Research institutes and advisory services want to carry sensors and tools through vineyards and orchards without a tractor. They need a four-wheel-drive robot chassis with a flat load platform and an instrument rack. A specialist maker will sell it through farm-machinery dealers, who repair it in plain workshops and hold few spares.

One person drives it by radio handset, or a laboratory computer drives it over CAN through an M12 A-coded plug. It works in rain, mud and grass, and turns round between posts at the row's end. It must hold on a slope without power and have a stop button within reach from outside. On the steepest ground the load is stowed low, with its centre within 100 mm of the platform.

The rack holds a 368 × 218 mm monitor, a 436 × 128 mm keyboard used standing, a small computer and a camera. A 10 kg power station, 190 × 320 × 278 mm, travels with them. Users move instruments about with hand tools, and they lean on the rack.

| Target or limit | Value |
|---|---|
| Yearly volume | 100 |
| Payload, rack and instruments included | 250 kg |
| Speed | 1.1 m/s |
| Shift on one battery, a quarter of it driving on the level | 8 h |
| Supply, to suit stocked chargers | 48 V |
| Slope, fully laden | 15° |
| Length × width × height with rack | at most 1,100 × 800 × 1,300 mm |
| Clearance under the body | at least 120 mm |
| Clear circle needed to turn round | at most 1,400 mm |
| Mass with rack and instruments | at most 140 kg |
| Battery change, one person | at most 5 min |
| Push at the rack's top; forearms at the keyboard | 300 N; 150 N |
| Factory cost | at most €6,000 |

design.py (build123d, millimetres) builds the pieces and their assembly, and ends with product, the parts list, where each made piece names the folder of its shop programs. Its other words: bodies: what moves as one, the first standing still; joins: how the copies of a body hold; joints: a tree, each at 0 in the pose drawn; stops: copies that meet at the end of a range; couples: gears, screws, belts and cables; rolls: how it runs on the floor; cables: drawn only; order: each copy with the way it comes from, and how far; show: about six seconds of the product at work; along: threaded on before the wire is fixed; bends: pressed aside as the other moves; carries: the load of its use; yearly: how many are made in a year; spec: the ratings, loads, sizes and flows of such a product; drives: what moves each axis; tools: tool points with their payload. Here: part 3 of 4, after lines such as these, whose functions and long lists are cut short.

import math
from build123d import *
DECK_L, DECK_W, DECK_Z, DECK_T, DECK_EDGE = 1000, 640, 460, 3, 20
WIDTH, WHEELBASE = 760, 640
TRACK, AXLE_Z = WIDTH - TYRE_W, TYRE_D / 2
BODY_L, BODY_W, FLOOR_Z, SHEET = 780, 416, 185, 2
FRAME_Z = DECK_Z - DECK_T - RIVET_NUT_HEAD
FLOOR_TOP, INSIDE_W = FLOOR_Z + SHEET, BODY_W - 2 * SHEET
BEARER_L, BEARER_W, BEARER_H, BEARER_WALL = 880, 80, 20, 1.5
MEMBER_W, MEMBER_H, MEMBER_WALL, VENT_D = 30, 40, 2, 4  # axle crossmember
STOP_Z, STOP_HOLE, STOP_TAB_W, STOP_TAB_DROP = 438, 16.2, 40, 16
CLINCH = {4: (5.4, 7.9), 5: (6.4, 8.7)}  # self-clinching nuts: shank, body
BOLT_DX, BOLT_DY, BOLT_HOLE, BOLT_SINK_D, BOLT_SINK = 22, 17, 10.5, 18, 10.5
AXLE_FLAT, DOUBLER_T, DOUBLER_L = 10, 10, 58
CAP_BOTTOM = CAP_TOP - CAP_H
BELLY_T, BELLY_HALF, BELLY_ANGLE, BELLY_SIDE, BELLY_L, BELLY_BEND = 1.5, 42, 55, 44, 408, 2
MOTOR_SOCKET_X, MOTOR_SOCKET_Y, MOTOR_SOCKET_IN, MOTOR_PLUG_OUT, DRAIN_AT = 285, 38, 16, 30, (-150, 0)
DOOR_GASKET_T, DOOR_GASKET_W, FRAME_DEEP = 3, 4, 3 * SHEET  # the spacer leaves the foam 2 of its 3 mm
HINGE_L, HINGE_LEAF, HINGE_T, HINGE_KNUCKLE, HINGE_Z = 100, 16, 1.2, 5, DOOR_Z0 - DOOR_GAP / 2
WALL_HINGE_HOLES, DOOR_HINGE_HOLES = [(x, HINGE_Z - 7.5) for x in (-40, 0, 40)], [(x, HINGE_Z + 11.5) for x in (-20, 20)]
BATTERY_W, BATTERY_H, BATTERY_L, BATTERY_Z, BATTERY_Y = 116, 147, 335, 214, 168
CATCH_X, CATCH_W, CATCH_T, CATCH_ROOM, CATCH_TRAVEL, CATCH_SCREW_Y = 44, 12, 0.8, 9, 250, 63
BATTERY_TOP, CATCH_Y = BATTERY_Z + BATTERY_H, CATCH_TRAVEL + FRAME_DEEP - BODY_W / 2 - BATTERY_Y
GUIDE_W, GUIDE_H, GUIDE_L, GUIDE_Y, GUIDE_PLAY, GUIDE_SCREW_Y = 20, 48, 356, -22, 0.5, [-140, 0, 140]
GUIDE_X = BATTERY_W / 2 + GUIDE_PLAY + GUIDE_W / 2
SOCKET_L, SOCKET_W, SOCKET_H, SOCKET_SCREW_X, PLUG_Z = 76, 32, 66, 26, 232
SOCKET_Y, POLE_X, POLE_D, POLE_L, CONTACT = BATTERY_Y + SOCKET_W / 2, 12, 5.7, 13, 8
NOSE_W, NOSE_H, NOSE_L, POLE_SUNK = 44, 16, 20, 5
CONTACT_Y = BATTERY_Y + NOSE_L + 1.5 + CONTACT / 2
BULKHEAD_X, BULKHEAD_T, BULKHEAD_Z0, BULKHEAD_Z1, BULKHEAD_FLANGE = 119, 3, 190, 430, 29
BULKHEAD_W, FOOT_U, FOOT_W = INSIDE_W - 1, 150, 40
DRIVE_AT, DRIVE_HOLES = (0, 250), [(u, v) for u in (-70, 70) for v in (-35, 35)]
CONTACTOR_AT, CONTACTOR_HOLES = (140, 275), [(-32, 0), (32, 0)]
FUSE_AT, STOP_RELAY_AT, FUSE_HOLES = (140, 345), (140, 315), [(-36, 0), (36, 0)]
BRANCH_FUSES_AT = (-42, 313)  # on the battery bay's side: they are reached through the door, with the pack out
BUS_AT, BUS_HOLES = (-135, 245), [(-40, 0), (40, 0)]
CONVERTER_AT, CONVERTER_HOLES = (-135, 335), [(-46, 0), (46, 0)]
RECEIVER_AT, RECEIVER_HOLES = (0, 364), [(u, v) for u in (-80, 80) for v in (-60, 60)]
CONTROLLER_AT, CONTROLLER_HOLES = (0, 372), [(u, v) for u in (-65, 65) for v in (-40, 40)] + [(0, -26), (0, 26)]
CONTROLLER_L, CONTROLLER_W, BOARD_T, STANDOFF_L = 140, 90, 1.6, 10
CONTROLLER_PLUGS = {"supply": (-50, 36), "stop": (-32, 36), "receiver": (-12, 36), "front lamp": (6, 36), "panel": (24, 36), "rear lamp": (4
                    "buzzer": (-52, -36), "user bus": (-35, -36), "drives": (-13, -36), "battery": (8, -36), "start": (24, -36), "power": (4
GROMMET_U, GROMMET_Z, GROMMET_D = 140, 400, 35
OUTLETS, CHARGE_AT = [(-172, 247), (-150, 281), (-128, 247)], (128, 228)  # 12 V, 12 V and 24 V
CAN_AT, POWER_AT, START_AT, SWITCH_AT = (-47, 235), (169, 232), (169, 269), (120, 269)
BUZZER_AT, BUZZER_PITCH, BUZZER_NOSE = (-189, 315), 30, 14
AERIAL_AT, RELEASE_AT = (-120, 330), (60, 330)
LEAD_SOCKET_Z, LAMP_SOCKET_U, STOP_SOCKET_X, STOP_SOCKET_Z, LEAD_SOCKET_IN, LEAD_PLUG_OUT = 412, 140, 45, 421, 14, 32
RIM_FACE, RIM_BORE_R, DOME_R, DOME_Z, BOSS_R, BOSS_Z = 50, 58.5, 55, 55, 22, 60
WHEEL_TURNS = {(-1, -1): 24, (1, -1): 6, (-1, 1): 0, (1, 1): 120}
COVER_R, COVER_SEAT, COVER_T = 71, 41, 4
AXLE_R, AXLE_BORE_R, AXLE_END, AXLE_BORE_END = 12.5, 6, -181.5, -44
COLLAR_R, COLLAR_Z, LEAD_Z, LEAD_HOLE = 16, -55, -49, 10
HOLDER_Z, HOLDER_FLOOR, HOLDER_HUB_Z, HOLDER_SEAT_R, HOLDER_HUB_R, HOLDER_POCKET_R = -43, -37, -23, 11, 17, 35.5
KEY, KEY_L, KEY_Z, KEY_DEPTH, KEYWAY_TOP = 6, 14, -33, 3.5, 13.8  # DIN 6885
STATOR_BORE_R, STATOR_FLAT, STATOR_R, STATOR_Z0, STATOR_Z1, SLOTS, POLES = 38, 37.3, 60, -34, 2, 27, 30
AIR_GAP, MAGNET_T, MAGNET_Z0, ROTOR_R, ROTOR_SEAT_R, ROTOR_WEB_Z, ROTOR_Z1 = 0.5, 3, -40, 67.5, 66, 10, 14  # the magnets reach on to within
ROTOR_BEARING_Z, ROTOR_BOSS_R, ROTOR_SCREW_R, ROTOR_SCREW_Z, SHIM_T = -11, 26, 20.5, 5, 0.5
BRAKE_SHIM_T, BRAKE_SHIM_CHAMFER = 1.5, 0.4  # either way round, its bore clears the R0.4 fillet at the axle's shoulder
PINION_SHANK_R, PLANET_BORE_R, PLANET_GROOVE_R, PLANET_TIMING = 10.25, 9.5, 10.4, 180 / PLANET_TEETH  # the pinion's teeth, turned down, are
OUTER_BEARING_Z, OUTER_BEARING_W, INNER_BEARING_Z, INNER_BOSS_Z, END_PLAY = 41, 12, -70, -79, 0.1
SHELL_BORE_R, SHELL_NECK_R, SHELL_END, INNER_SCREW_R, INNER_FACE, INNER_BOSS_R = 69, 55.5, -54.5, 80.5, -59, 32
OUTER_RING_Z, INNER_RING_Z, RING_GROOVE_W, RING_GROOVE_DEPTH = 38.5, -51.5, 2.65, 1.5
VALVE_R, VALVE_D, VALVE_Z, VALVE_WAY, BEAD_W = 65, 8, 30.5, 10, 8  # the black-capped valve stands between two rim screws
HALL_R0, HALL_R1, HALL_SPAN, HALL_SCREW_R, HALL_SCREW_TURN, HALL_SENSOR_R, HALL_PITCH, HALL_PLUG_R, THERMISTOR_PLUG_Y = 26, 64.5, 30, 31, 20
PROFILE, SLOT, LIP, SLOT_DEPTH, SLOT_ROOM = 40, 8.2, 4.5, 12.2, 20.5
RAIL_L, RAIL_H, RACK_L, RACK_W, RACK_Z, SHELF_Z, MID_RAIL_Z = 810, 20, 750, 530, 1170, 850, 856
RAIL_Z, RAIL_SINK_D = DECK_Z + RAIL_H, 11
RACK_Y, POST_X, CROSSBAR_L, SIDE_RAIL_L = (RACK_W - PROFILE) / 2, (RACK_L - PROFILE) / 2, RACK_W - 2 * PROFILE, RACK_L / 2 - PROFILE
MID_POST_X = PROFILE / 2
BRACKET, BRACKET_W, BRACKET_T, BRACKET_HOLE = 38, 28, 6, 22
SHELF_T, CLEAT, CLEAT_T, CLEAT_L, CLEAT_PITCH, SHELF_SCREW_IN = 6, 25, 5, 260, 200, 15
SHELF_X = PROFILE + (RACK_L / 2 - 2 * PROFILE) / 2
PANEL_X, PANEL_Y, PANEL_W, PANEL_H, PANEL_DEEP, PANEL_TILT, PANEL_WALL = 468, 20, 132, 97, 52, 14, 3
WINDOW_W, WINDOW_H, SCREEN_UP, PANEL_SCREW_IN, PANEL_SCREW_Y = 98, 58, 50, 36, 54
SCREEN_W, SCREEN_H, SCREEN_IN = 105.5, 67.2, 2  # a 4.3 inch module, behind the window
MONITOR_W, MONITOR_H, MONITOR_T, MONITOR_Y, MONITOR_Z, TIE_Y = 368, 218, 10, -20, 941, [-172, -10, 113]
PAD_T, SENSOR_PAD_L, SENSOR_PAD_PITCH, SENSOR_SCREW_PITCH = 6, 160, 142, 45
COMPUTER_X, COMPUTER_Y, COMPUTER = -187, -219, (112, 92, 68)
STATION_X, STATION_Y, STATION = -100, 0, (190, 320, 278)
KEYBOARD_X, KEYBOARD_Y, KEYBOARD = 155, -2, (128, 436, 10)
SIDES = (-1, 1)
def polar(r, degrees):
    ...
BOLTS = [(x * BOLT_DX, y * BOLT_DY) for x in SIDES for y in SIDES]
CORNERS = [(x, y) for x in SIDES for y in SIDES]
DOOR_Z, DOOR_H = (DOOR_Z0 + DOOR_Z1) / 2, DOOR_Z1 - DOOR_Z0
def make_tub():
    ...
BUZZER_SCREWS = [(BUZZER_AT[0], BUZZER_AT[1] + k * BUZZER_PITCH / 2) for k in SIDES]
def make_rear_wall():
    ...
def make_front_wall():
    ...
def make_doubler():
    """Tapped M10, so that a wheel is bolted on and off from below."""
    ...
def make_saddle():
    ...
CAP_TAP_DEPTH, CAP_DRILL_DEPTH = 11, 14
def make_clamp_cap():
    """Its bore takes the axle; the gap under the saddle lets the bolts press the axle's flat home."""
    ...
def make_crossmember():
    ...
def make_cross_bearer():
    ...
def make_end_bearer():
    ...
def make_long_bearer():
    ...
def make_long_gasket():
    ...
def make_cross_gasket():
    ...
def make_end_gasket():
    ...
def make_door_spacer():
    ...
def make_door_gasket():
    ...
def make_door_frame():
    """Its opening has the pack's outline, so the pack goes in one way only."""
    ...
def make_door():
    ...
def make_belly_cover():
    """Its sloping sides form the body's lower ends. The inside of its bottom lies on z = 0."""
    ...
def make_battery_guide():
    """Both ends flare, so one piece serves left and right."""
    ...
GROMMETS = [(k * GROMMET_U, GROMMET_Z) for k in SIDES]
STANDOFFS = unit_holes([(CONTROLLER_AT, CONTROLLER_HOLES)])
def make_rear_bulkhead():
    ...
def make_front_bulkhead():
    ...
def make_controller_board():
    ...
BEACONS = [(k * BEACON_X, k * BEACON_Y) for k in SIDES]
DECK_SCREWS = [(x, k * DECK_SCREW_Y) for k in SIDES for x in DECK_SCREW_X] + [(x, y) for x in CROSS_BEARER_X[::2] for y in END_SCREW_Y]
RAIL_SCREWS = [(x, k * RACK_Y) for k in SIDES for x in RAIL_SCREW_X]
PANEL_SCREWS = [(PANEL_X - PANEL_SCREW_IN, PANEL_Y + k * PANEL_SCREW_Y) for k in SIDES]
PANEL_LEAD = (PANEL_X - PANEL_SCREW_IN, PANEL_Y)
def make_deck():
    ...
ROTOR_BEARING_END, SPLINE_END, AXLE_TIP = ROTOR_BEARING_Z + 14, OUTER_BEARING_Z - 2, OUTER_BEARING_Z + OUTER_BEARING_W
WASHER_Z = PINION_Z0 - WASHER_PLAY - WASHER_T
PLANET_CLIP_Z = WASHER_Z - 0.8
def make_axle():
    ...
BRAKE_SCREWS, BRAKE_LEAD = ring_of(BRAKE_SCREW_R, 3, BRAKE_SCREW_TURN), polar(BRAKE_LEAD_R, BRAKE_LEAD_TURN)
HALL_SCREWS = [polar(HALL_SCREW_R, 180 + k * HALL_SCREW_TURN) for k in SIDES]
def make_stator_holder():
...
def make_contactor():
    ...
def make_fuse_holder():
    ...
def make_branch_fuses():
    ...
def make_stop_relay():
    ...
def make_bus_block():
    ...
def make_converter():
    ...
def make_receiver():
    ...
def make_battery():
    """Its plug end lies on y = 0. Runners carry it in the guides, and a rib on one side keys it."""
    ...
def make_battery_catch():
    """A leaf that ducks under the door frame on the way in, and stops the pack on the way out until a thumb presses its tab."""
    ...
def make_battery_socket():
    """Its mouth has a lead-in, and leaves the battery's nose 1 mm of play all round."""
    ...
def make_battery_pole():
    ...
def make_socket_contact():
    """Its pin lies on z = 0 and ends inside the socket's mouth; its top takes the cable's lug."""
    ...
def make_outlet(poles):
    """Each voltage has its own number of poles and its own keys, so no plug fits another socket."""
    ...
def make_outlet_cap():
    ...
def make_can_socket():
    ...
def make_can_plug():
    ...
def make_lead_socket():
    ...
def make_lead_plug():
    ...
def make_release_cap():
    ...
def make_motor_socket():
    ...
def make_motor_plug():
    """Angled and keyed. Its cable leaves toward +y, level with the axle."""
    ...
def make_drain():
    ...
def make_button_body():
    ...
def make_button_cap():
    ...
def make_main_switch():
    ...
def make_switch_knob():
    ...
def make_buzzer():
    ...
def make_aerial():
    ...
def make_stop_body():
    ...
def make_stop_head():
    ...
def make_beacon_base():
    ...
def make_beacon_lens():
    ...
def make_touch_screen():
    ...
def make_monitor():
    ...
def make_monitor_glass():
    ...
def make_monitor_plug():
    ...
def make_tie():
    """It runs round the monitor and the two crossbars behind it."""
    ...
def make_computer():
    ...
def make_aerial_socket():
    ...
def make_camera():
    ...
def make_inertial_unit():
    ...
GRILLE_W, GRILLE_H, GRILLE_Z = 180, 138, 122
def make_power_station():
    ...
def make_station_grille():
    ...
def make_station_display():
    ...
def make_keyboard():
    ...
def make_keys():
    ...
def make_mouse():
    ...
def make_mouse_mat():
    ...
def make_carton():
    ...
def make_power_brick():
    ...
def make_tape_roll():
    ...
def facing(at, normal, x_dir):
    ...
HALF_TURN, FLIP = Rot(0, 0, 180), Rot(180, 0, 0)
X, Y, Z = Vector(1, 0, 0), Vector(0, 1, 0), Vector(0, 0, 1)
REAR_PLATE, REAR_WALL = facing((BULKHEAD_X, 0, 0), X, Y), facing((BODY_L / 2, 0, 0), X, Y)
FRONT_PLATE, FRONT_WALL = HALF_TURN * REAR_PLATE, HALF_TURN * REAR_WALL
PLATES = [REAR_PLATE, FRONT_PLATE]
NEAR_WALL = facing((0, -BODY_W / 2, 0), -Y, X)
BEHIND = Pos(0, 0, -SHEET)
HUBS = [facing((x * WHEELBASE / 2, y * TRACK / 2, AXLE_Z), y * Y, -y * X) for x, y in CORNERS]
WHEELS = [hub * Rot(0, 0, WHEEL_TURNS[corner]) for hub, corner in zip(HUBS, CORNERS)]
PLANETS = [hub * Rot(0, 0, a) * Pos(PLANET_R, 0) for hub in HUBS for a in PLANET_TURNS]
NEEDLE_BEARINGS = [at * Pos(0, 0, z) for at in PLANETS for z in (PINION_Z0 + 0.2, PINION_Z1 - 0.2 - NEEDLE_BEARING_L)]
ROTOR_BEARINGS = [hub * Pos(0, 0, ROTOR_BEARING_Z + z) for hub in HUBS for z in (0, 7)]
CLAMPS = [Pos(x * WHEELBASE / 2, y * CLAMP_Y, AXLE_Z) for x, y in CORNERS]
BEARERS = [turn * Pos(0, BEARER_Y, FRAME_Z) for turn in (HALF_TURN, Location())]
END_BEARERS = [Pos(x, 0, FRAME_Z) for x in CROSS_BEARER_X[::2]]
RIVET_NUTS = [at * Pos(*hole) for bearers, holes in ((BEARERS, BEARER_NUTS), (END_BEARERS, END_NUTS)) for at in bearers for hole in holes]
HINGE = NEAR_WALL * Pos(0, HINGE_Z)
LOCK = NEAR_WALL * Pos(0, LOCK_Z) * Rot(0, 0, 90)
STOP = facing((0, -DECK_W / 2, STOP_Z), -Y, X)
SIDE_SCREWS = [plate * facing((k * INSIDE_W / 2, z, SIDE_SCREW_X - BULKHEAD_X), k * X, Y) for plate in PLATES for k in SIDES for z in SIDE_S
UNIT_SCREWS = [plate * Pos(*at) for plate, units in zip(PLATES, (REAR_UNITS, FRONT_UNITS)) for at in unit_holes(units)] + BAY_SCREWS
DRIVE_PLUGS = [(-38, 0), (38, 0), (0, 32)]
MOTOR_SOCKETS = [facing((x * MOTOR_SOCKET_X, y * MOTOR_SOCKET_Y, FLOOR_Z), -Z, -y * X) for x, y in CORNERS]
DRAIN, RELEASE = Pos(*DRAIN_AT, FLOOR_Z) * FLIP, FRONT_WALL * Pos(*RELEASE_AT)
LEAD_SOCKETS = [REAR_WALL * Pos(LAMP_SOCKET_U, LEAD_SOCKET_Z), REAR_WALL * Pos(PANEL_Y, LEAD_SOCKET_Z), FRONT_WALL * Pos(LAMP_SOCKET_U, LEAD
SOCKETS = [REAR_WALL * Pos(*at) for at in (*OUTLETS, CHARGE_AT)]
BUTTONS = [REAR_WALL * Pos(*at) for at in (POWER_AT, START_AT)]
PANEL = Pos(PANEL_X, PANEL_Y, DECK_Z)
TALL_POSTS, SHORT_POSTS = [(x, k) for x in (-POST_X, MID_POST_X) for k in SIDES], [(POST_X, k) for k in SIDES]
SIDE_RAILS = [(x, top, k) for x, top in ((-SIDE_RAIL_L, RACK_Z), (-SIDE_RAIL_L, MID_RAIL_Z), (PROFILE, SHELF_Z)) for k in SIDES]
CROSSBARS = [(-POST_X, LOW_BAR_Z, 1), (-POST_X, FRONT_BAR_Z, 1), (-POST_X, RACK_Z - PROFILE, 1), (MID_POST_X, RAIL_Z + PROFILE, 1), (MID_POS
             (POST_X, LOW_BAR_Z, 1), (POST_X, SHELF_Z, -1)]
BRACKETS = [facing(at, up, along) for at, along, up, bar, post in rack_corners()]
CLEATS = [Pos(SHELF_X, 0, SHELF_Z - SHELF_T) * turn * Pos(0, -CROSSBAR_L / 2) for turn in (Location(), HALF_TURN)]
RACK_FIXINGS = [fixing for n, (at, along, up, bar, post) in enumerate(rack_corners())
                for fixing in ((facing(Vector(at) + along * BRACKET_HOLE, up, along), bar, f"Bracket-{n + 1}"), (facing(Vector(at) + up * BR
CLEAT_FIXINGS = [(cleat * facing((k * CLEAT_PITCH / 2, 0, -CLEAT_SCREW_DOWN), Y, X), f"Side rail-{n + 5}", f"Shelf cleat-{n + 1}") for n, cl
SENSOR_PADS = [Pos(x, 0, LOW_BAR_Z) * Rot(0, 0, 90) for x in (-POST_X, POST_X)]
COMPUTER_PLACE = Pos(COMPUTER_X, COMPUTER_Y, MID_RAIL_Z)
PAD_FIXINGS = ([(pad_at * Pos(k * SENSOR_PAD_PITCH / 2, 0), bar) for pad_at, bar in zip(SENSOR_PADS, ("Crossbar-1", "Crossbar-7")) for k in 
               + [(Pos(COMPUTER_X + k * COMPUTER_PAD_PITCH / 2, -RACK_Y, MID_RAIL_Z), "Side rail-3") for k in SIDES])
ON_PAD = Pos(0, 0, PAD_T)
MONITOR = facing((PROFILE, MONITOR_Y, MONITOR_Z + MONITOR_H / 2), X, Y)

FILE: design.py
STATION_PLACE, KEYBOARD_PLACE = Pos(STATION_X, STATION_Y, DECK_Z), Pos(KEYBOARD_X, KEYBOARD_Y, SHELF_Z)
AERIAL_SOCKETS = [COMPUTER_PLACE * ON_PAD * facing(at, way, Z) for at, way in (((-40, -COMPUTER[1] / 2, 11), -Y), ((36, -COMPUTER[1] / 2, 11), -Y), ((COMPUTER[0] / 2, 10, 11), X))]
BRICKS = [Pos(180, -110, DECK_Z) * Rot(0, 0, 25), Pos(265, 70, DECK_Z) * Rot(0, 0, 70), Pos(415, 165, DECK_Z) * Rot(0, 0, 80)]
MOUSE, MAT, CARTON, TAPE = Pos(172, 249, SHELF_Z), Pos(310, 168, SHELF_Z), Pos(PROFILE + 13, 190, SHELF_Z), Pos(310, -95, DECK_Z)

if __name__ == "__main__":
    tyre, inner_tube, valve, shell, outer_cover, inner_cover = make_tyre(), make_inner_tube(), make_valve(), make_shell(), make_outer_cover(), make_inner_cover()
    axle, key, holder, core, winding, hall_board = make_axle(), make_key(), make_stator_holder(), make_stator_core(), make_winding(), make_hall_board()
    brake_magnet, armature, brake_spring, brake_flange, brake_shim = make_brake_magnet(), make_brake_armature(), make_brake_spring(), make_brake_flange(), make_brake_shim()
    rotor_hub, magnet_ring, seal, sleeve, rim_ring = make_rotor_hub(), make_magnet_ring(), make_shaft_seal(), make_sleeve(), make_rim_ring()
    sun, planet, pinion, ring_gear, carrier, planet_pin = make_sun(), make_planet(), make_pinion(), make_ring_gear(), make_carrier(), make_planet_pin()
    rings = {name: (make_bearing_inner(*size), make_bearing_outer(*size)) for name, size in {6205: (25, 52, 15, 0.6), 6203: (17, 40, 12, 0.6), 6804: (20, 32, 7, 0.3)}.items()}
    needle_cup, needles, shim, planet_washer = make_needle_bearing_cup(), make_needle_bearing_needles(), make_shim(), make_planet_washer()
    holder_clip, planet_clip, potting = make_circlip(21, 1.2, 4.2, 2.8, 2, 4, 3.6), make_circlip(7.6, 0.8, 3.2, 1.5, 1.2, 2.4, 1.8), make_potting()
    outer_ring, inner_ring = make_o_ring(SHELL_NECK_R), make_o_ring(SHELL_BORE_R)
    button = {size: make_button_screw(*size) for size in ((3, 6), (4, 6), (4, 8), (4, 10), (4, 12), (5, 10), (5, 12), (5, 16), (6, 20), (8, 16))}
    cap = {size: make_cap_screw(*size) for size in ((4, 20), (6, 30), (10, 40))}
    sunk, magnet_screw, tapping_screw, rivet_nut, standoff = make_countersunk_screw(4, 12), make_countersunk_screw(3, 8), make_tapping_screw(), make_rivet_nut(), make_standoff()
    clinch = {d: make_clinch_nut(d) for d in CLINCH}
    doubler, saddle, clamp_cap, belly_cover, guide = make_doubler(), make_saddle(), make_clamp_cap(), make_belly_cover(), make_battery_guide()
    crossmember, end_bearer, long_bearer, long_gasket, end_gasket = make_crossmember(), make_end_bearer(), make_long_bearer(), make_long_gasket(), make_end_gasket()
    drive, drive_plug, grommet = make_drive(), make_drive_plug(), make_grommet(GROMMET_D, 28, BULKHEAD_T)
    lead_socket, lead_plug, motor_socket, motor_plug = make_lead_socket(), make_lead_plug(), make_motor_socket(), make_motor_plug()
    nut = {d: make_panel_nut(d, af, h) for d, af, h in ((12, 17, 4), (16, 20, 3), (17, 21, 4), (19, 22, 3), (22, 26, 4))}
    outlet, outlet_cap, button_body, button_cap, beacon_base, beacon_lens = make_outlet(2), make_outlet_cap(), make_button_body(), make_button_cap(), make_beacon_base(), make_beacon_lens()
    base_rail, tall_post, short_post, side_rail, crossbar = make_base_rail(), make_tall_post(), make_short_post(), make_side_rail(), make_crossbar()
    bracket, slot_nut, pad_nut, cleat, sensor_pad = make_bracket(), make_slot_nut(8), make_slot_nut(5), make_shelf_cleat(), make_sensor_pad()
    pole, contact, tube_plug = make_battery_pole(), make_socket_contact(), make_tube_plug()
    tie, grille, aerial_socket, brick = make_tie(), make_station_grille(), make_aerial_socket(), make_power_brick()

    assembly = Compound(children=[
        Location() * make_tub(),  # Tub-1
        REAR_WALL * BEHIND * make_rear_wall(),  # Rear wall-1
        FRONT_WALL * BEHIND * make_front_wall(),  # Front wall-1
        *[at * Pos(0, 0, FLOOR_TOP - AXLE_Z) * doubler for at in CLAMPS],  # Doubler
        *[Pos(x * WHEELBASE / 2, 0, FLOOR_TOP + DOUBLER_T + MEMBER_H / 2) * crossmember for x in SIDES],  # Crossmember
        Pos(0, 0, FRAME_Z - BEARER_H / 2) * make_cross_bearer(),  # Cross bearer-1
        *[at * Pos(0, 0, -BEARER_H / 2) * end_bearer for at in END_BEARERS],  # End bearer
        *[at * Pos(0, 0, -BEARER_H / 2) * long_bearer for at in BEARERS],  # Long bearer
        *[at * Rot(0, 0, turn) * Pos(BEARER_L / 2, 0, -BEARER_H / 2) * tube_plug for at in BEARERS for turn in (0, 180)],  # Tube plug
        *[at * rivet_nut for at in RIVET_NUTS],  # Rivet nut
        *[at * long_gasket for at in BEARERS],  # Long gasket
        Pos(0, 0, FRAME_Z) * make_cross_gasket(),  # Cross gasket-1
        *[at * end_gasket for at in END_BEARERS],  # End gasket
        NEAR_WALL * Pos(0, DOOR_Z, -2 * SHEET) * make_door_spacer(),  # Door spacer-1
        NEAR_WALL * Pos(0, DOOR_Z, -FRAME_DEEP) * make_door_frame(),  # Door frame-1
        NEAR_WALL * Pos(0, DOOR_Z, -SHEET - DOOR_GASKET_T) * make_door_gasket(),  # Door gasket-1
        NEAR_WALL * Pos(0, DOOR_Z, -SHEET) * make_door(),  # Door-1
        HINGE * make_fixed_leaf(),  # Fixed leaf-1
        HINGE * make_moving_leaf(),  # Moving leaf-1
        *[NEAR_WALL * Pos(*at, -deep) * FLIP * clinch[4] for holes, deep in ((WALL_HINGE_HOLES, FRAME_DEEP), (DOOR_HINGE_HOLES, SHEET)) for at in holes],  # Hinge nut
        *[NEAR_WALL * Pos(*at, HINGE_T) * button[4, 10] for at in WALL_HINGE_HOLES],  # Hinge screw
        *[NEAR_WALL * Pos(*at, HINGE_T) * button[4, 6] for at in DOOR_HINGE_HOLES],  # Door screw
        LOCK * make_lock_barrel(),  # Lock barrel-1
        LOCK * make_lock_plug(),  # Lock plug-1
        LOCK * make_lock_cam(),  # Lock cam-1
        LOCK * Pos(0, 0, CAM_Z - CAM_T) * FLIP * button[5, 10],  # Cam screw-1
        LOCK * BEHIND * Rot(0, 0, 30) * nut[19],  # Lock nut-1
        NEAR_WALL * Pos(0, DOOR_Z, -SHEET) * FLIP * make_bumper(),  # Bumper-1
        *[Pos(0, GUIDE_Y) * turn * Pos(GUIDE_X, 0, FLOOR_TOP) * guide for turn in (HALF_TURN, Location())],  # Battery guide
        *[Pos(x * GUIDE_X, GUIDE_Y + y, FLOOR_Z) * FLIP * tapping_screw for x in SIDES for y in GUIDE_SCREW_Y],  # Guide screw
        Pos(0, SOCKET_Y, FLOOR_TOP) * make_battery_socket(),  # Battery socket-1
        *[Pos(x * SOCKET_SCREW_X, SOCKET_Y, FLOOR_Z) * FLIP * button[4, 12] for x in SIDES],  # Socket screw
        *[Pos(k * POLE_X, CONTACT_Y, PLUG_Z) * contact for k in SIDES],  # Socket contact
        Pos(0, BATTERY_Y) * make_battery(),  # Battery-1
        *[facing((k * POLE_X, BATTERY_Y + NOSE_L - POLE_SUNK, PLUG_Z), Y, X) * pole for k in SIDES],  # Battery pole
        Pos(CATCH_X, BATTERY_Y + CATCH_Y) * make_battery_catch(),  # Battery catch-1
        Pos(CATCH_X, BATTERY_Y + CATCH_Y + CATCH_SCREW_Y, BATTERY_TOP - CATCH_ROOM + CATCH_T) * button[4, 6],  # Catch screw-1
        *[at * Pos(0, 0, AXLE_FLAT) * saddle for at in CLAMPS],  # Saddle
        *[at * clamp_cap for at in CLAMPS],  # Clamp cap
        *[at * Pos(x, y, CAP_BOTTOM + BOLT_SINK) * FLIP * cap[10, 40] for at in CLAMPS for x, y in BOLTS],  # Clamp bolt
        *[Pos(x * WHEELBASE / 2, 0, AXLE_Z + CAP_BOTTOM) * belly_cover for x in SIDES],  # Belly cover
        *[at * Pos(x * BOLT_DX, 0, CAP_BOTTOM - BELLY_T) * FLIP * button[5, 10] for at in CLAMPS for x in SIDES],  # Belly screw
        *[at * motor_socket for at in MOTOR_SOCKETS],  # Motor socket
        *[at * BEHIND * nut[16] for at in MOTOR_SOCKETS],  # Motor socket nut
        *[at * motor_plug for at in MOTOR_SOCKETS],  # Motor plug
        DRAIN * make_drain(),  # Drain-1
        DRAIN * BEHIND * nut[12],  # Drain nut-1
        RELEASE * lead_socket,  # Release socket-1
        RELEASE * BEHIND * nut[12],  # Release socket nut-1
        RELEASE * make_release_cap(),  # Release cap-1
        *[at * lead_socket for at in LEAD_SOCKETS],  # Lead socket
        *[at * BEHIND * nut[12] for at in LEAD_SOCKETS],  # Lead socket nut
        *[at * lead_plug for at in LEAD_SOCKETS],  # Lead plug

        *[hub * axle for hub in HUBS],  # Axle
        *[hub * facing((0, HOLDER_SEAT_R - KEY_DEPTH, KEY_Z), Y, Z) * key for hub in HUBS],  # Key
        *[hub * holder for hub in HUBS],  # Stator holder
        *[hub * Pos(0, 0, HOLDER_HUB_Z) * holder_clip for hub in HUBS],  # Holder circlip
        *[hub * potting for hub in HUBS],  # Potting
        *[hub * core for hub in HUBS],  # Stator core
        *[hub * winding for hub in HUBS],  # Winding
        *[hub * Pos(0, 0, HOLDER_Z - BOARD_T) * hall_board for hub in HUBS],  # Hall board
        *[hub * Pos(x, y, HOLDER_Z - BOARD_T) * FLIP * button[3, 6] for hub in HUBS for x, y in HALL_SCREWS],  # Hall screw
        *[hub * brake_magnet for hub in HUBS],  # Brake magnet
        *[hub * Pos(x, y, HOLDER_Z) * FLIP * button[4, 12] for hub in HUBS for x, y in BRAKE_SCREWS],  # Brake screw
        *[hub * armature for hub in HUBS],  # Brake armature
        *[hub * brake_spring for hub in HUBS],  # Brake spring
        *[hub * brake_flange for hub in HUBS],  # Brake flange
        *[hub * Pos(0, 0, ROTOR_BEARING_Z - BRAKE_SHIM_T) * brake_shim for hub in HUBS],  # Brake shim

        *[at * rings[6804][0] for at in ROTOR_BEARINGS],  # Rotor bearing inner
        *[at * rings[6804][1] for at in ROTOR_BEARINGS],  # Rotor bearing outer
        *[hub * Pos(0, 0, ROTOR_BEARING_END) * shim for hub in HUBS],  # End shim
        *[hub * sleeve for hub in HUBS],  # Sleeve
        *[hub * rotor_hub for hub in HUBS],  # Rotor hub
        *[hub * magnet_ring for hub in HUBS],  # Magnet ring
        *[hub * Pos(x, y, ROTOR_Z1) * magnet_screw for hub in HUBS for x, y in MAGNET_SCREWS],  # Magnet screw
        *[hub * Pos(x, y, ROTOR_SCREW_Z) * cap[4, 20] for hub in HUBS for x, y in ROTOR_SCREWS],  # Rotor screw
        *[hub * sun for hub in HUBS],  # Sun
        *[hub * carrier for hub in HUBS],  # Carrier
        *[at * planet_pin for at in PLANETS],  # Planet pin
        *[at * Rot(0, 0, PLANET_TIMING) * planet for at in PLANETS],  # Planet
        *[at * pinion for at in PLANETS],  # Pinion
        *[at * needles for at in NEEDLE_BEARINGS],  # Planet bearing inner
        *[at * needle_cup for at in NEEDLE_BEARINGS],  # Planet bearing outer
        *[at * Pos(0, 0, WASHER_Z) * planet_washer for at in PLANETS],  # Planet washer
        *[at * Pos(0, 0, PLANET_CLIP_Z) * planet_clip for at in PLANETS],  # Planet circlip
        *[hub * ring_gear for hub in HUBS],  # Ring gear
        *[at * shell for at in WHEELS],  # Shell
        *[at * Rot(0, 0, -90 - WHEEL_TURNS[corner]) * tyre for at, corner in zip(WHEELS, CORNERS)],  # Tyre
        *[at * inner_tube for at in WHEELS],  # Inner tube
        *[at * Pos(VALVE_R, 0) * valve for at in WHEELS],  # Valve
        *[at * rim_ring for at in WHEELS],  # Rim ring
        *[at * Pos(x, y, RIM_FACE) * button[6, 20] for at in WHEELS for x, y in RIM_SCREWS],  # Rim screw
        *[at * outer_cover for at in WHEELS],  # Outer cover
        *[at * Pos(0, 0, OUTER_RING_Z) * outer_ring for at in WHEELS],  # Outer cover seal
        *[at * Pos(x, y, COVER_SEAT + COVER_T) * sunk for at in WHEELS for x, y in OUTER_SCREWS],  # Outer cover screw
        *[hub * Pos(0, 0, OUTER_BEARING_Z) * rings[6203][0] for hub in HUBS],  # Outboard bearing inner
        *[hub * Pos(0, 0, OUTER_BEARING_Z) * rings[6203][1] for hub in HUBS],  # Outboard bearing outer
        *[at * inner_cover for at in WHEELS],  # Inner cover
        *[at * Pos(0, 0, INNER_RING_Z) * inner_ring for at in WHEELS],  # Inner cover seal
        *[at * Pos(x, y, INNER_FACE) * FLIP * button[5, 12] for at in WHEELS for x, y in INNER_SCREWS],  # Inner cover screw
        *[hub * Pos(0, 0, INNER_BEARING_Z) * rings[6205][0] for hub in HUBS],  # Inboard bearing inner
        *[hub * Pos(0, 0, INNER_BEARING_Z) * rings[6205][1] for hub in HUBS],  # Inboard bearing outer
        *[hub * Pos(0, 0, INNER_BOSS_Z) * seal for hub in HUBS],  # Axle seal

        REAR_PLATE * make_rear_bulkhead(),  # Rear bulkhead-1
        FRONT_PLATE * make_front_bulkhead(),  # Front bulkhead-1
        *[at * Pos(0, 0, (BULKHEAD_W - INSIDE_W) / 2 - BULKHEAD_T) * FLIP * clinch[5] for at in SIDE_SCREWS],  # Side nut
        *[at * Pos(0, 0, SHEET) * button[5, 10] for at in SIDE_SCREWS],  # Side screw
        *[at * Pos(0, 0, -BULKHEAD_T) * FLIP * clinch[4] for at in UNIT_SCREWS],  # Unit nut
        *[at * Pos(0, 0, EAR_T) * button[4, 8] for at in UNIT_SCREWS],  # Unit screw
        *[plate * Pos(*at) * grommet for plate in PLATES for at in GROMMETS],  # Bulkhead grommet
        *[plate * Pos(*DRIVE_AT) * drive for plate in PLATES],  # Drive
        *[plate * Pos(*DRIVE_AT) * Pos(u, v, DRIVE_H) * drive_plug for plate in PLATES for u, v in DRIVE_PLUGS],  # Drive plug
        REAR_PLATE * Pos(*CONTACTOR_AT) * make_contactor(),  # Contactor-1
        REAR_PLATE * Pos(*FUSE_AT) * make_fuse_holder(),  # Fuse holder-1
        REAR_PLATE * Pos(*STOP_RELAY_AT) * make_stop_relay(),  # Stop relay-1
        REAR_PLATE * Pos(*BRANCH_FUSES_AT, -BULKHEAD_T) * FLIP * make_branch_fuses(),  # Branch fuses-1
        REAR_PLATE * Pos(*BUS_AT) * make_bus_block(),  # Bus block-1
        REAR_PLATE * Pos(*CONVERTER_AT) * make_converter(),  # Converter-1
        FRONT_PLATE * Pos(*RECEIVER_AT) * make_receiver(),  # Receiver-1
        *[REAR_PLATE * Pos(u, v, -BULKHEAD_T) * standoff for u, v in STANDOFFS],  # Standoff
        REAR_PLATE * Pos(*CONTROLLER_AT, STANDOFF_L - BULKHEAD_T) * make_controller_board(),  # Controller board-1
        *[REAR_PLATE * Pos(u, v, STANDOFF_L - BULKHEAD_T + BOARD_T) * button[3, 6] for u, v in STANDOFFS],  # Controller screw
        *[at * outlet for at in SOCKETS[:2]],  # Outlet
        *[at * outlet_cap for at in SOCKETS[:2]],  # Outlet cap
        *[at * BEHIND * nut[17] for at in SOCKETS[:2]],  # Outlet nut
        SOCKETS[2] * make_outlet(3),  # Outlet 24 V-1
        SOCKETS[2] * outlet_cap,  # Outlet 24 V cap-1
        SOCKETS[2] * BEHIND * nut[17],  # Outlet 24 V nut-1
        SOCKETS[3] * make_outlet(4),  # Charge socket-1
        SOCKETS[3] * outlet_cap,  # Charge cap-1
        SOCKETS[3] * BEHIND * nut[17],  # Charge socket nut-1
        REAR_WALL * Pos(*CAN_AT) * make_can_socket(),  # CAN socket-1
        REAR_WALL * Pos(*CAN_AT) * BEHIND * nut[16],  # CAN socket nut-1
        REAR_WALL * Pos(*CAN_AT) * make_can_plug(),  # CAN plug-1
        *[at * button_body for at in BUTTONS],  # Push button
        BUTTONS[0] * button_cap,  # Power button cap-1
        BUTTONS[1] * button_cap,  # Start button cap-1
        *[at * BEHIND * nut[19] for at in BUTTONS],  # Push button nut
        REAR_WALL * Pos(*SWITCH_AT) * make_main_switch(),  # Main switch-1
        REAR_WALL * Pos(*SWITCH_AT) * make_switch_knob(),  # Main switch knob-1
        REAR_WALL * Pos(*SWITCH_AT) * FLIP * nut[22],  # Main switch nut-1
        REAR_WALL * Pos(*BUZZER_AT) * BEHIND * FLIP * make_buzzer(),  # Buzzer-1
        *[REAR_WALL * Pos(*at) * button[4, 8] for at in BUZZER_SCREWS],  # Buzzer screw
        FRONT_WALL * Pos(*AERIAL_AT) * make_aerial(),  # Aerial-1
        FRONT_WALL * Pos(*AERIAL_AT) * BEHIND * nut[12],  # Aerial nut-1

        Location() * make_deck(),  # Deck-1
        *[Pos(x, y, DECK_Z) * button[6, 20] for x, y in DECK_SCREWS],  # Deck screw
        *[Pos(x, y, DECK_Z) * beacon_base for x, y in BEACONS],  # Beacon base
        *[Pos(x, y, DECK_Z) * beacon_lens for x, y in BEACONS],  # Beacon lens
        *[Pos(x, y, DECK_Z - DECK_T) * nut[12] for x, y in BEACONS],  # Beacon nut
        STOP * make_stop_body(),  # Stop button-1
        STOP * make_stop_head(),  # Stop button head-1
        STOP * Pos(0, 0, -DECK_T) * nut[16],  # Stop button nut-1
        PANEL * make_panel_housing(),  # Panel housing-1
        PANEL * Location(PANEL_FACE) * Pos(0, SCREEN_UP, -SCREEN_IN - 4) * make_touch_screen(),  # Touch screen-1
        *[Pos(x, y, DECK_Z - DECK_T) * FLIP * tapping_screw for x, y in PANEL_SCREWS],  # Panel screw
        Pos(*PANEL_LEAD, DECK_Z) * make_gland(12, 15, 6),  # Deck gland-1
        Pos(*PANEL_LEAD, DECK_Z - DECK_T) * nut[12],  # Deck gland nut-1

        *[Pos(0, k * RACK_Y, DECK_Z) * base_rail for k in SIDES],  # Base rail
        *[Pos(x, y, RAIL_Z - SLOT_DEPTH) * cap[6, 30] for x, y in RAIL_SCREWS],  # Rail screw
        *[Pos(x, k * RACK_Y, RAIL_Z) * tall_post for x, k in TALL_POSTS],  # Tall post
        *[Pos(x, k * RACK_Y, RAIL_Z) * short_post for x, k in SHORT_POSTS],  # Short post
        *[facing((x, k * RACK_Y, top - PROFILE / 2), X, Y) * side_rail for x, top, k in SIDE_RAILS],  # Side rail
        *[facing((x, -CROSSBAR_L / 2, top - PROFILE / 2), Y, X) * crossbar for x, top, up in CROSSBARS],  # Crossbar
        *[at * bracket for at in BRACKETS],  # Bracket
        *[at * Pos(0, 0, -LIP) * slot_nut for at, bar, held in RACK_FIXINGS + CLEAT_FIXINGS],  # Slot nut
        *[at * Pos(0, 0, BRACKET_T) * button[8, 16] for at, bar, held in RACK_FIXINGS],  # Bracket screw
        *[at * cleat for at in CLEATS],  # Shelf cleat
        *[at * Pos(0, 0, CLEAT_T) * button[8, 16] for at, bar, held in CLEAT_FIXINGS],  # Cleat screw
        Pos(SHELF_X, 0, SHELF_Z) * make_shelf(),  # Shelf-1
        *[Pos(SHELF_X + x, y, SHELF_Z) * sunk for x, y in SHELF_SCREWS],  # Shelf screw
        *[at * sensor_pad for at in SENSOR_PADS],  # Sensor pad
        COMPUTER_PLACE * make_computer_pad(),  # Computer pad-1
        *[at * Pos(0, 0, -LIP) * pad_nut for at, bar in PAD_FIXINGS],  # Pad nut
        *[at * ON_PAD * button[5, 16] for at, bar in PAD_FIXINGS],  # Pad screw
        *[at * Pos(k * SENSOR_SCREW_PITCH / 2, 0) * FLIP * sunk for at in (*SENSOR_PADS, COMPUTER_PLACE) for k in SIDES],  # Sensor screw
        SENSOR_PADS[0] * ON_PAD * make_camera(),  # Depth camera-1
        SENSOR_PADS[1] * ON_PAD * make_inertial_unit(),  # Inertial unit-1
        COMPUTER_PLACE * ON_PAD * make_computer(),  # Computer-1
        *[at * aerial_socket for at in AERIAL_SOCKETS],  # Aerial socket
        MONITOR * make_monitor(),  # Monitor-1
        MONITOR * Pos(0, 3, MONITOR_T - 1) * make_monitor_glass(),  # Monitor glass-1
        MONITOR * Pos(-MONITOR_W / 2 - 15, -52) * make_monitor_plug(),  # Monitor plug-1
        *[Pos(0, y) * tie for y in TIE_Y],  # Tie
        STATION_PLACE * make_power_station(),  # Power station-1
        *[STATION_PLACE * facing((0, k * STATION[1] / 2, GRILLE_Z), k * Y, X) * grille for k in SIDES],  # Station grille
        STATION_PLACE * facing((STATION[0] / 2 - 2, 85, 153), X, Y) * make_station_display(),  # Station display-1
        KEYBOARD_PLACE * make_keyboard(),  # Keyboard-1
        KEYBOARD_PLACE * Pos(0, 0, KEYBOARD[2]) * make_keys(),  # Keys-1
        MOUSE * make_mouse(),  # Mouse-1
        MAT * make_mouse_mat(),  # Mouse mat-1
        CARTON * make_carton(),  # Carton-1
        *[at * brick for at in BRICKS],  # Power brick
        TAPE * make_tape_roll(),  # Tape roll-1
    ])


# ======== Cables

def lead(d, finish, *corners):
    """A cable through these corners, each bent at a little over three diameters."""
    points = [Vector(c) for c in corners]
    ways = [(b - a).normalized() for a, b in zip(points, points[1:])]
    through = [(points[0], ways[0])]
    for corner, before, after in zip(points[1:], ways, ways[1:]):
        half, r = math.radians(before.get_angle(after)) / 2, 3.15 * d
        back = r * math.tan(half)
        middle = [(corner + (after - before).normalized() * (r / math.cos(half) - r), (before + after).normalized())] if half > 0.4 else []
        through += [(corner - before * back, before), *middle, (corner + after * back, after)] if half > 0.01 else []
    through.append((points[-1], ways[-1]))
    return {"d": d, "finish": finish, "through": [["chassis", [round(v, 2) for v in at], [round(v, 4) for v in way]] for at, way in through]}


def hop(d, finish, a, b, lane):
    """From one terminal out to the plane x = lane, and along it to the other."""
    return lead(d, finish, a, (lane, *a[1:]), (lane, *b[1:]), b)


def terminal(unit, u, v, height, end=1):
    return end * (BULKHEAD_X + height), end * (unit[0] + u), unit[1] + v


def on_board(plug, across=0):
    u, v = CONTROLLER_PLUGS[plug]
    return terminal(CONTROLLER_AT, u + across, v, STANDOFF_L - BULKHEAD_T + BOARD_T)


def behind_wall(at, depth, across=0):
    return BODY_L / 2 - depth, at[0] + across, at[1]


def at_plug(n):
    return (LEAD_SOCKETS[n] * Pos(0, 0, LEAD_PLUG_OUT)).position


def at_socket(n):
    return (LEAD_SOCKETS[n] * Pos(0, 0, -LEAD_SOCKET_IN)).position


def motor_leads(hub, socket, x, y):
    """Three phases, the Hall lead and the brake lead gather in one sheath in the axle. It plugs into the floor, and a second cable goes on to the drive."""
    coil_end, on_hall, hot_coil = STATOR_Z0 - WINDING_OUT, HOLDER_Z - BOARD_T - 2, polar(50, 10 * 360 / SLOTS)
    in_hub = lambda *points: [(hub * Pos(*at)).position for at in points]
    cores = [(PHASE_D, colour, PHASES_AT[k + 1], [(*polar(48, k * 360 / SLOTS), coil_end), (*polar(48, k * 360 / SLOTS), LEAD_Z), (22, 2.5 * k, LEAD_Z)])
             for k, colour in ((-1, "yellow plastic"), (0, "green plastic"), (1, "blue plastic"))]
    cores += [(HALL_LEAD_D, BLACK, HALL_LEAD_AT, [(3 - HALL_PLUG_R, 0, on_hall), (-36, 0, on_hall), (-24, 1.7, LEAD_Z)]),
              (BRAKE_CORD_D, RED, BRAKE_CORD_AT, [(*BRAKE_LEAD, HOLDER_FLOOR), (*BRAKE_LEAD, LEAD_Z), (-22, -1.7, LEAD_Z)])]
    for d, colour, at, inside in cores:
        yield lead(d, colour, *in_hub(*inside, (*at, LEAD_Z), (*at, SHEATH_END)))
    yield lead(1.2, WHITE, *in_hub((*hot_coil, coil_end), (*hot_coil, on_hall), (hot_coil[0], THERMISTOR_PLUG_Y, on_hall), (3 - HALL_PLUG_R, THERMISTOR_PLUG_Y, on_hall)))
    plug, inside = (socket * Pos(0, MOTOR_PLUG_OUT, FLOOR_Z - AXLE_Z)).position, (socket * Pos(0, 0, -MOTOR_SOCKET_IN)).position
    yield lead(MOTOR_CABLE_D, BLACK, *in_hub((0, 0, SHEATH_END), (0, 0, AXLE_END - 14)), plug + 14 * y * Y, plug)
    end = terminal(DRIVE_AT, x * y * DRIVE_PLUGS[1][0], 0, DRIVE_H + PLUG_H, x)
    yield lead(MOTOR_CABLE_D, BLACK, inside, (inside.X, *end[1:]), end)


def through_bulkheads(d, finish, a, lane, slot, b, far_lane):
    """From the rear bulkhead through both near grommets to the front compartment."""
    y, z = slot[0] - GROMMET_U, slot[1] + GROMMET_Z
    return lead(d, finish, a, (lane, *a[1:]), (lane, y, z), (far_lane, y, z), (far_lane, *b[1:]), b)


def into_bay(finish, a, lane, side, slot, b):
    """From the rear compartment through a grommet to the branch fuses."""
    y, z = side * GROMMET_U + slot[0], GROMMET_Z + slot[1]
    return lead(3, finish, a, (lane, *a[1:]), (lane, y, z), (b[0] - 12, y, z), (b[0] - 12, *b[1:]), b)


def from_battery(d, finish, x, slot, lane, b):
    y, z = slot[0] + GROMMET_U, slot[1] + GROMMET_Z
    return lead(d, finish, (x, CONTACT_Y, FLOOR_TOP + SOCKET_H), (x, CONTACT_Y, z), (x + 62, y, z), (lane, y, z), (lane, *b[1:]), b)


def supply_pin(u, end=1):
    return terminal(DRIVE_AT, u, DRIVE_PLUGS[2][1], DRIVE_H + PLUG_H, end)


def bus(pole, v):
    return terminal(BUS_AT, 18 * pole, v, 24)


def branch_fuse(end, way):
    return terminal(BRANCH_FUSES_AT, 24 * end, 6 * way, -BULKHEAD_T - 28)


def converter(u, v):
    return terminal(CONVERTER_AT, u, v, 32)


def round_post(x, y, z, rise):
    """One turn of cord round a post."""
    out = PROFILE / 2 + 7
    return [(x + i * out, y + j * out, z + n * rise / 4) for n, (i, j) in enumerate(((1, -1), (1, 1), (-1, 1), (-1, -1)))]


def rail_tie(finish, x, tail):
    """A tie round the near middle rail; its tail hangs down."""
    out, z = PROFILE / 2 + 2.5, MID_RAIL_Z - PROFILE / 2
    return lead(2, finish, (x, -RACK_Y - PROFILE / 2, z - out), *[(x, i * out - RACK_Y, z + j * out) for i, j in ((1, -1), (1, 1), (-1, 1))], (x + 2, -out - RACK_Y, z - out - tail))


def over_rail(d, x0, x1):
    """Where a cable that lies on the deck crosses the near base rail, from inside to outside."""
    out, top = PROFILE / 2 + d + 3, RAIL_Z + d
    return [(x0, out + 6 * d - RACK_Y, DECK_Z + d), (x0, out - RACK_Y, top), (x1, -out - RACK_Y, top), (x1, -out - 2 * d - RACK_Y, DECK_Z + d)]


RED, BLACK, GREY, WHITE, PINK = "red plastic", "black rubber", "grey plastic", "white plastic", "#d0407f plastic"
WALL_X, HANDLE_Z, ON_DECK = BODY_L / 2, DECK_Z + STATION[2] + 3, DECK_Z + 3
STATION_FACE, COMPUTER_FACE = STATION_X + STATION[0] / 2 - 8, COMPUTER_X + COMPUTER[0] / 2 - 3
MONITOR_PLUG = MONITOR_Y - MONITOR_W / 2 - 30

# Supply rails
#   48 V, 100 A: battery > socket > fuse > main switch > contactor > bus block > two drives. 16 mm2 to the bus block, 6 mm2 to each drive (43 A peak). With the converter, 95 A at most.
#   48 V, 15 A: main switch > branch fuse > converter. 48 V, 10 A: charge socket > branch fuse > the pack's charge port. Both 1.5 mm2.
#   24 V, 10 A: converter > controller > brakes 2 A, contactor coil 0.3 A, stop relay, beacons, buzzer, touch panel and receiver; the three-pole outlet.
#   12 V, 10 A: converter > the two two-pole outlets. The converter gives 400 W in all.
# Charging: the pack opens its charge port only while the charger's plug closes the pilot pair. It reports that on CAN, and the controller then keeps the drives off.
# Motors: each has three 1.5 mm2 phase wires (14 A, 21 A for moments) from its channel of the front or rear drive.
# Hall boards, winding thermistors and brakes: six and two cores in the same cable. The drives cut the current back from 110 C; they get brake supply, enable and CAN from the controller's drive lead.
# Stop button: both contacts go to the stop relay. At once the controller ramps the drives down; a second later the relay drops the contactor and the brakes' supply.
# Brake release: 24 V on the socket in the front wall reaches both drives' release inputs and lifts all four brakes, so that a dead machine can be pushed.
# Receiver and battery share the drives' CAN bus; the rack's computer has the second bus. The rack is fed by the power station.
CABLES = [
    *[cable for hub, socket, corner in zip(HUBS, MOTOR_SOCKETS, CORNERS) for cable in motor_leads(hub, socket, *corner)],
    from_battery(7.5, RED, POLE_X, (5, -5), 185, terminal(FUSE_AT, 21, 0, 28)),
    from_battery(7.5, BLACK, -POLE_X, (-5, -5), 218, bus(-1, 4)),
    from_battery(4, GREY, 0, (0, 6), 160, on_board("battery")),
    hop(7.5, RED, terminal(FUSE_AT, -21, 0, 28), behind_wall(SWITCH_AT, 34, -8), 238),
    lead(7.5, RED, behind_wall(SWITCH_AT, 34, 8), (255, 128, 269), (200, 152, 275), terminal(CONTACTOR_AT, 12, 0, 54)),
    lead(7.5, RED, terminal(CONTACTOR_AT, -12, 0, 54), (208, 128, 275), (208, -70, 275), (208, -117, 249), bus(1, 4)),  # over the motors' cables
    lead(4.5, RED, bus(1, -22), (172, -117, 223), (188, -85, 276), (188, -16, 282), supply_pin(-16)),
    lead(4.5, BLACK, bus(-1, -22), (196, -153, 223), (196, -92, 288), (196, -8, 288), supply_pin(-8)),
    through_bulkheads(4.5, RED, bus(1, 26), 166, (1, -7), supply_pin(-16, -1), -186),
    through_bulkheads(4.5, BLACK, bus(-1, 20), 174, (-6, -5), supply_pin(-8, -1), -194),
    hop(5, GREY, on_board("drives"), supply_pin(8), 182),
    through_bulkheads(5, GREY, supply_pin(17), 201, (7, -2), supply_pin(8, -1), -203),
    through_bulkheads(4, GREY, on_board("receiver"), 184, (6, 5), terminal(RECEIVER_AT, 50, -35, 30, -1), -178),
    hop(3, BLACK, terminal(RECEIVER_AT, -70, 30, 38, -1), (12 - WALL_X, -AERIAL_AT[0], AERIAL_AT[1]), -230),
    hop(4, BLACK, (LEAD_SOCKET_IN - WALL_X, -RELEASE_AT[0], RELEASE_AT[1]), supply_pin(17, -1), -240),
    into_bay(RED, terminal(CONTACTOR_AT, 17, 0, 54), 198, 1, (-7, 5), branch_fuse(1, -1)),
    into_bay(RED, converter(28, -28), 208, -1, (0, 0), branch_fuse(-1, -1)),
    hop(3, BLACK, bus(-1, 32), converter(-28, -28), 163),
    hop(4.5, BLACK, converter(28, 28), on_board("supply"), 168),
    *[hop(4.5, BLACK, converter(u, v), behind_wall(at, 20), lane) for (u, v), at, lane in zip(((-36, 28), (-36, 0), (36, 10)), OUTLETS, (266, 250, 258))],
    into_bay(RED, behind_wall(CHARGE_AT, 20, 3), 346, 1, (0, 11), branch_fuse(1, 1)),
    lead(3, RED, (SOCKET_SCREW_X, CONTACT_Y, FLOOR_TOP + SOCKET_H), (SOCKET_SCREW_X, CONTACT_Y, 325), (70, CONTACT_Y, 325), (70, *branch_fuse(-1, 1)[1:]), branch_fuse(-1, 1)),
    from_battery(3, GREY, -SOCKET_SCREW_X, (7, 5), 340, behind_wall(CHARGE_AT, 20)),
    hop(3, BLACK, behind_wall(CHARGE_AT, 20, -3), bus(-1, -6), 352),
    hop(3, GREY, on_board("coil"), terminal(CONTACTOR_AT, 0, 16, 54), 190),
    hop(4, GREY, on_board("power"), behind_wall(POWER_AT, 30), 342),
    *[hop(1.8, colour, on_board(plug, 1.25 * k), behind_wall(at, depth, 4 * k), lane + 2 * k)
      for plug, at, depth, lane in (("start", START_AT, 30, 250), ("buzzer", BUZZER_AT, 18, 240)) for k, colour in zip(SIDES, (RED, BLACK))],
    hop(4, GREY, on_board("user bus"), behind_wall(CAN_AT, 19), 357),
    lead(4, BLACK, (0, 17 - DECK_W / 2, STOP_Z - 7.5), (0, 17 - DECK_W / 2, 416), (STOP_SOCKET_X, -262, STOP_SOCKET_Z), at_plug(3)),
    lead(4, BLACK, at_socket(3), (STOP_SOCKET_X, -GROMMET_U, STOP_SOCKET_Z), (85, -GROMMET_U, GROMMET_Z + 8),
         (228, -GROMMET_U, GROMMET_Z + 8), (228, *terminal(STOP_RELAY_AT, 22, 0, 28)[1:]), terminal(STOP_RELAY_AT, 22, 0, 28)),
    hop(4, BLACK, terminal(STOP_RELAY_AT, -22, 0, 28), on_board("stop"), 174),
    lead(4, BLACK, (*BEACONS[0], DECK_Z - 14), (*BEACONS[0], 415), (-460, -235, 370), (-455, -175, 375), (-450, -LAMP_SOCKET_U, LEAD_SOCKET_Z), at_plug(2)),
    lead(4, BLACK, at_socket(2), (-260, -LAMP_SOCKET_U, LEAD_SOCKET_Z), (-200, -GROMMET_U - 6, GROMMET_Z + 4),
         (193, -GROMMET_U - 6, GROMMET_Z + 4), (193, -90, 426), (193, *on_board("front lamp")[1:]), on_board("front lamp")),
    lead(4, BLACK, (*BEACONS[1], DECK_Z - 14), (*BEACONS[1], 420), (450, LAMP_SOCKET_U, LEAD_SOCKET_Z), at_plug(0)),
    lead(4, BLACK, at_socket(0), (350, LAMP_SOCKET_U, LEAD_SOCKET_Z), (310, *on_board("rear lamp")[1:]), on_board("rear lamp")),
    lead(4, BLACK, (PANEL_X - 23, PANEL_Y, DECK_Z + SCREEN_UP - 3), (*PANEL_LEAD, DECK_Z + 32), (*PANEL_LEAD, 440), (446, PANEL_Y, LEAD_SOCKET_Z), at_plug(1)),
    lead(4, BLACK, at_socket(1), (270, PANEL_Y, LEAD_SOCKET_Z), (230, *on_board("panel")[1:]), on_board("panel")),
    # On the rack
    lead(5, BLACK, (COMPUTER_FACE, -197, 893), (-70, -197, 893), (-30, -190, 800), (20, -180, 700), (75, -175, 560), (120, -190, ON_DECK), (270, -195, ON_DECK), (345, -190, 468), (400, -205, 492),
         (412, -275, 492), (416, -330, 470), (408, -326, 400), (455, -150, 200), (465, 40, 110), (488, 30, 160), (470, CAN_AT[0], CAN_AT[1]), (WALL_X + 40, *CAN_AT)),
    lead(5, BLACK, (COMPUTER_FACE, -181, 893), (-80, -181, 893), (-20, -150, 800), (20, -110, 700), (80, -60, 560), (95, -100, 490), (130, -133, 475)),
    lead(4, WHITE, (45, MONITOR_PLUG, 1002), (47, -258, 1002), (47, -258, 915), (47, -214, 900), (22, -200, 870), (22, -200, 640), (85, -165, 520), (120, -60, ON_DECK + 6), (165, -10, ON_DECK + 6), (110, 40, 545), (STATION_FACE, 40, 545)),
    lead(4, BLACK, (45, MONITOR_PLUG, 993), (54, -280, 993), (54, -280, 905), (54, -205, 880), (20, -170, 880), (-60, -170, 905), (COMPUTER_FACE + 3, -189, 910)),
    lead(5, BLACK, (STATION_FACE, 95, 545), (90, 95, 545), (170, 130, ON_DECK), (250, 170, ON_DECK), (310, 170, 475), (283.8, 121.7, 475)),
    lead(5, BLACK, (STATION_FACE, -50, 545), (70, -50, 545), (120, 20, ON_DECK), (200, 60, ON_DECK), (230, -10, ON_DECK), (270, -45, 475), (229.8, -86.8, 475)),
    lead(4, BLACK, (STATION_FACE, -100, 610), (60, -100, 610), (150, 80, 520), (300, 205, ON_DECK + 4), (380, 200, ON_DECK + 4), (430, 245, 500), (424.6, 219.2, 475)),
    lead(4, BLACK, (POST_X, -42, 625), (POST_X, -100, 625), (290, -140, 600), (200, -170, 520), (70, -130, 620), (20, -140, 790), (-60, -160, 880), (COMPUTER_FACE + 3, -183, 880)),
    lead(4, WHITE, (-POST_X, -62, 625), (-POST_X, -120, 625), (-290, -190, 650), (-270, -195, 800), (-292, -185, 895), (COMPUTER_X - COMPUTER[0] / 2, -200, 895)),
    # Spare leads and ties
    lead(6, BLACK, *over_rail(6, 130, 144)),
    lead(3, BLACK, *over_rail(3, 172, 205)[:3], (222, -269, ON_DECK), (261, -269, ON_DECK), *over_rail(3, 288, 280)[2::-1]),
    lead(4, "#7d8aa0 plastic", (STATION_FACE, -100, 545), (45, -100, 540), (45, -52, 518), (50, 11, 470), (20, 40, ON_DECK)),
    rail_tie(WHITE, -291, 130), rail_tie(GREY, -56, 46),
    # The cord that holds the power station
    lead(5, PINK, (MID_POST_X, RACK_Y - PROFILE / 2 - 2.5, 690), (STATION_X, 150, HANDLE_Z + 3), (STATION_X, -172, HANDLE_Z + 3), (-12, -272, 645), *round_post(MID_POST_X, -RACK_Y, 645, 28),
         (30, -285, 668), (-12, -290, 600), (-25, -327, 470), (-52, -329, 375), (-45, -329, 336), (-5, -329, 336), (-6, -329, 385), (-24, -333, 430)),
    lead(5, PINK, (10, -279, 645), (-15, -280, 560), (-45, -275, 500), (-5, -272, 488), (25, -272, 520), (20, -279, 640)),
]

# ======== Pieces

BLACK_COAT, ALLOY, STEEL = "black paint", "#c4c8c0 anodised aluminium", "mild steel S235"


def made(material, finish, *names, **more):
    return {name: {"folder": name.lower().replace(" ", "_"), "material": material, "finish": finish, **more} for name in names}


def standard(size, *names, **more):
    return {name: {"bought": size, **more} for name in names}


def stainless(size, *names):
    return standard(size, *names, finish="stainless steel")


def unit(sold_as, parts, **more):
    """One bought unit. Each part: material, finish, grams, then its threads."""
    return {name: {"bought": sold_as, "material": material, "finish": finish, "grams": grams, **({"threads": list(threads)} if threads else {}), **more}
            for name, (material, finish, grams, *threads) in parts.items()}

def thread(d, z0, z1, at=(0, 0), male=False, pitch=None):
    return {"male": male, "d": d, "pitch": pitch or PITCH[d], "from": [*at, z0], "to": [*at, z1]}


def barrel(d, pitch, z0, z1):
    return thread(d, z0, z1, male=True, pitch=pitch)


def ring_nut(d, pitch, h, material="nickel brass", finish="nickel"):
    return material, finish, 3, thread(d, 0, -h, pitch=pitch)


def gland(name, d, nut_h, seal, grams):
    return unit(f"nylon gland M{d} x 1.5 with lock nut, {seal}, IP68", {name: ("pa6", "black plastic", grams, barrel(d, 1.5, 0, -8)), f"{name} nut": ring_nut(d, 1.5, nut_h, "pa6", "black plastic")})


def outlet_unit(name, cap, colour, rating):
    return unit(f"sealed panel socket 17 mm, keyed, {rating}, with nut and cap", {name: ("pa66", "black plastic", 12, barrel(17, 1, 0, -12), barrel(19, 1.5, 4, 13)), f"{name} nut": ring_nut(17, 1, 4, "pa66", "black plastic"),
                                                                                 cap: ("pa66", f"{colour} plastic", 4, thread(19, 4, 13, pitch=1.5))})


BRAKE = "permanent-magnet power-off brake 8 N m, 24 V 12 W, 70 x 26, armature on a flat spring and flange, air gap 0.3"
PACK = "lithium battery pack 48 V 30 Ah, 100 A, with protection board, thermistor, CAN and switched charge port"
SENSOR_THREADS = [thread(4, 0, 8, (k * SENSOR_SCREW_PITCH / 2, 0)) for k in SIDES]
PIECES = {
    **made(STEEL, BLACK_COAT, "Tub", "Rear wall", "Front wall", "Crossmember", "Cross bearer", "End bearer", "Long bearer", "Door spacer", "Door frame", "Door", "Belly cover"),
    **made(STEEL, BLACK_COAT, "Doubler", threads=[thread(10, 0, DOUBLER_T, at) for at in BOLTS]),
    **made(STEEL, "zinc steel", "Saddle"),
    **made(STEEL, "zinc steel", "Clamp cap", threads=[thread(5, CAP_BOTTOM, CAP_BOTTOM + CAP_TAP_DEPTH, (k * BOLT_DX, 0)) for k in SIDES]),
    **made("aluminium 5052-H32", "#3a3d3f paint", "Deck"),
    **made("aluminium 5052-H32", "aluminium", "Rear bulkhead", "Front bulkhead"),
    **made("foam", "black foam", "Long gasket", "Cross gasket", "End gasket", "Door gasket"),
    **made("acetal (POM)", "white plastic", "Battery guide"),
    **made("FR4", "green plastic", "Controller board", "Hall board"),
    **made("alloy steel 42CrMo4", "blackened steel", "Axle"),
    **made("alloy steel 42CrMo4", "steel", "Ring gear", "Carrier"),
    **made("case-hardening steel 16MnCr5", "steel", "Sun", "Planet", "Pinion", "Planet pin"),
    **made("steel C45", "steel", "Sleeve"),
    **made("aluminium 6061-T6", "aluminium", "Stator holder", "Rotor hub"),
    **made("aluminium 6061-T6", BLACK_COAT, "Rim ring"),
    **made("aluminium A356", BLACK_COAT, "Shell", "Outer cover", "Inner cover"),
    **made("aluminium 6063-T6", ALLOY, "Base rail", "Tall post", "Short post", "Side rail", "Crossbar", "Shelf cleat"),
    **made("plywood", "#c9ae84 paint", "Shelf"),
    **made("PA12", "#e6e0b4 plastic", "Sensor pad", "Computer pad"),
    **made("PA12", "#45494b plastic", "Panel housing"),
    **stainless("ISO7380 M3x6", "Hall screw", "Controller screw"),
    **stainless("ISO7380 M4x8", "Unit screw", "Buzzer screw"),
    **stainless("ISO7380 M4x12", "Socket screw", "Brake screw"),
    **stainless("ISO7380 M5x10", "Belly screw", "Side screw", "Cam screw"),
    **stainless("ISO7380 M5x12", "Inner cover screw"),
    **stainless("ISO7380 M5x16", "Pad screw"),
    **stainless("ISO7380 M6x20", "Deck screw", "Rim screw"),
    **stainless("ISO7380 M8x16", "Bracket screw", "Cleat screw"),
    **stainless("ISO4762 M6x30", "Rail screw"),
    **stainless("ISO10642 M4x12", "Shelf screw", "Sensor screw", "Outer cover screw"),
    **standard("ISO10642 M3x8", "Magnet screw"),
    **standard("ISO4762 M4x20", "Rotor screw"),
    **standard("ISO4762 M10x40", "Clamp bolt", finish="zinc steel"),
    **standard("TAPPING 4.8x16", "Guide screw", "Panel screw"),
    **standard("ISO7380 M4x10", "Hinge screw"),
    **standard("ISO7380 M4x6", "Door screw", "Catch screw"),
    **standard("CLINCH M4", "Unit nut", "Hinge nut"),
    **standard("CLINCH M5", "Side nut"),
    **standard("STANDOFF M3x10", "Standoff"),
    **standard("ORING 108x2", "Outer cover seal"),
    **standard("ORING 135x2", "Inner cover seal"),
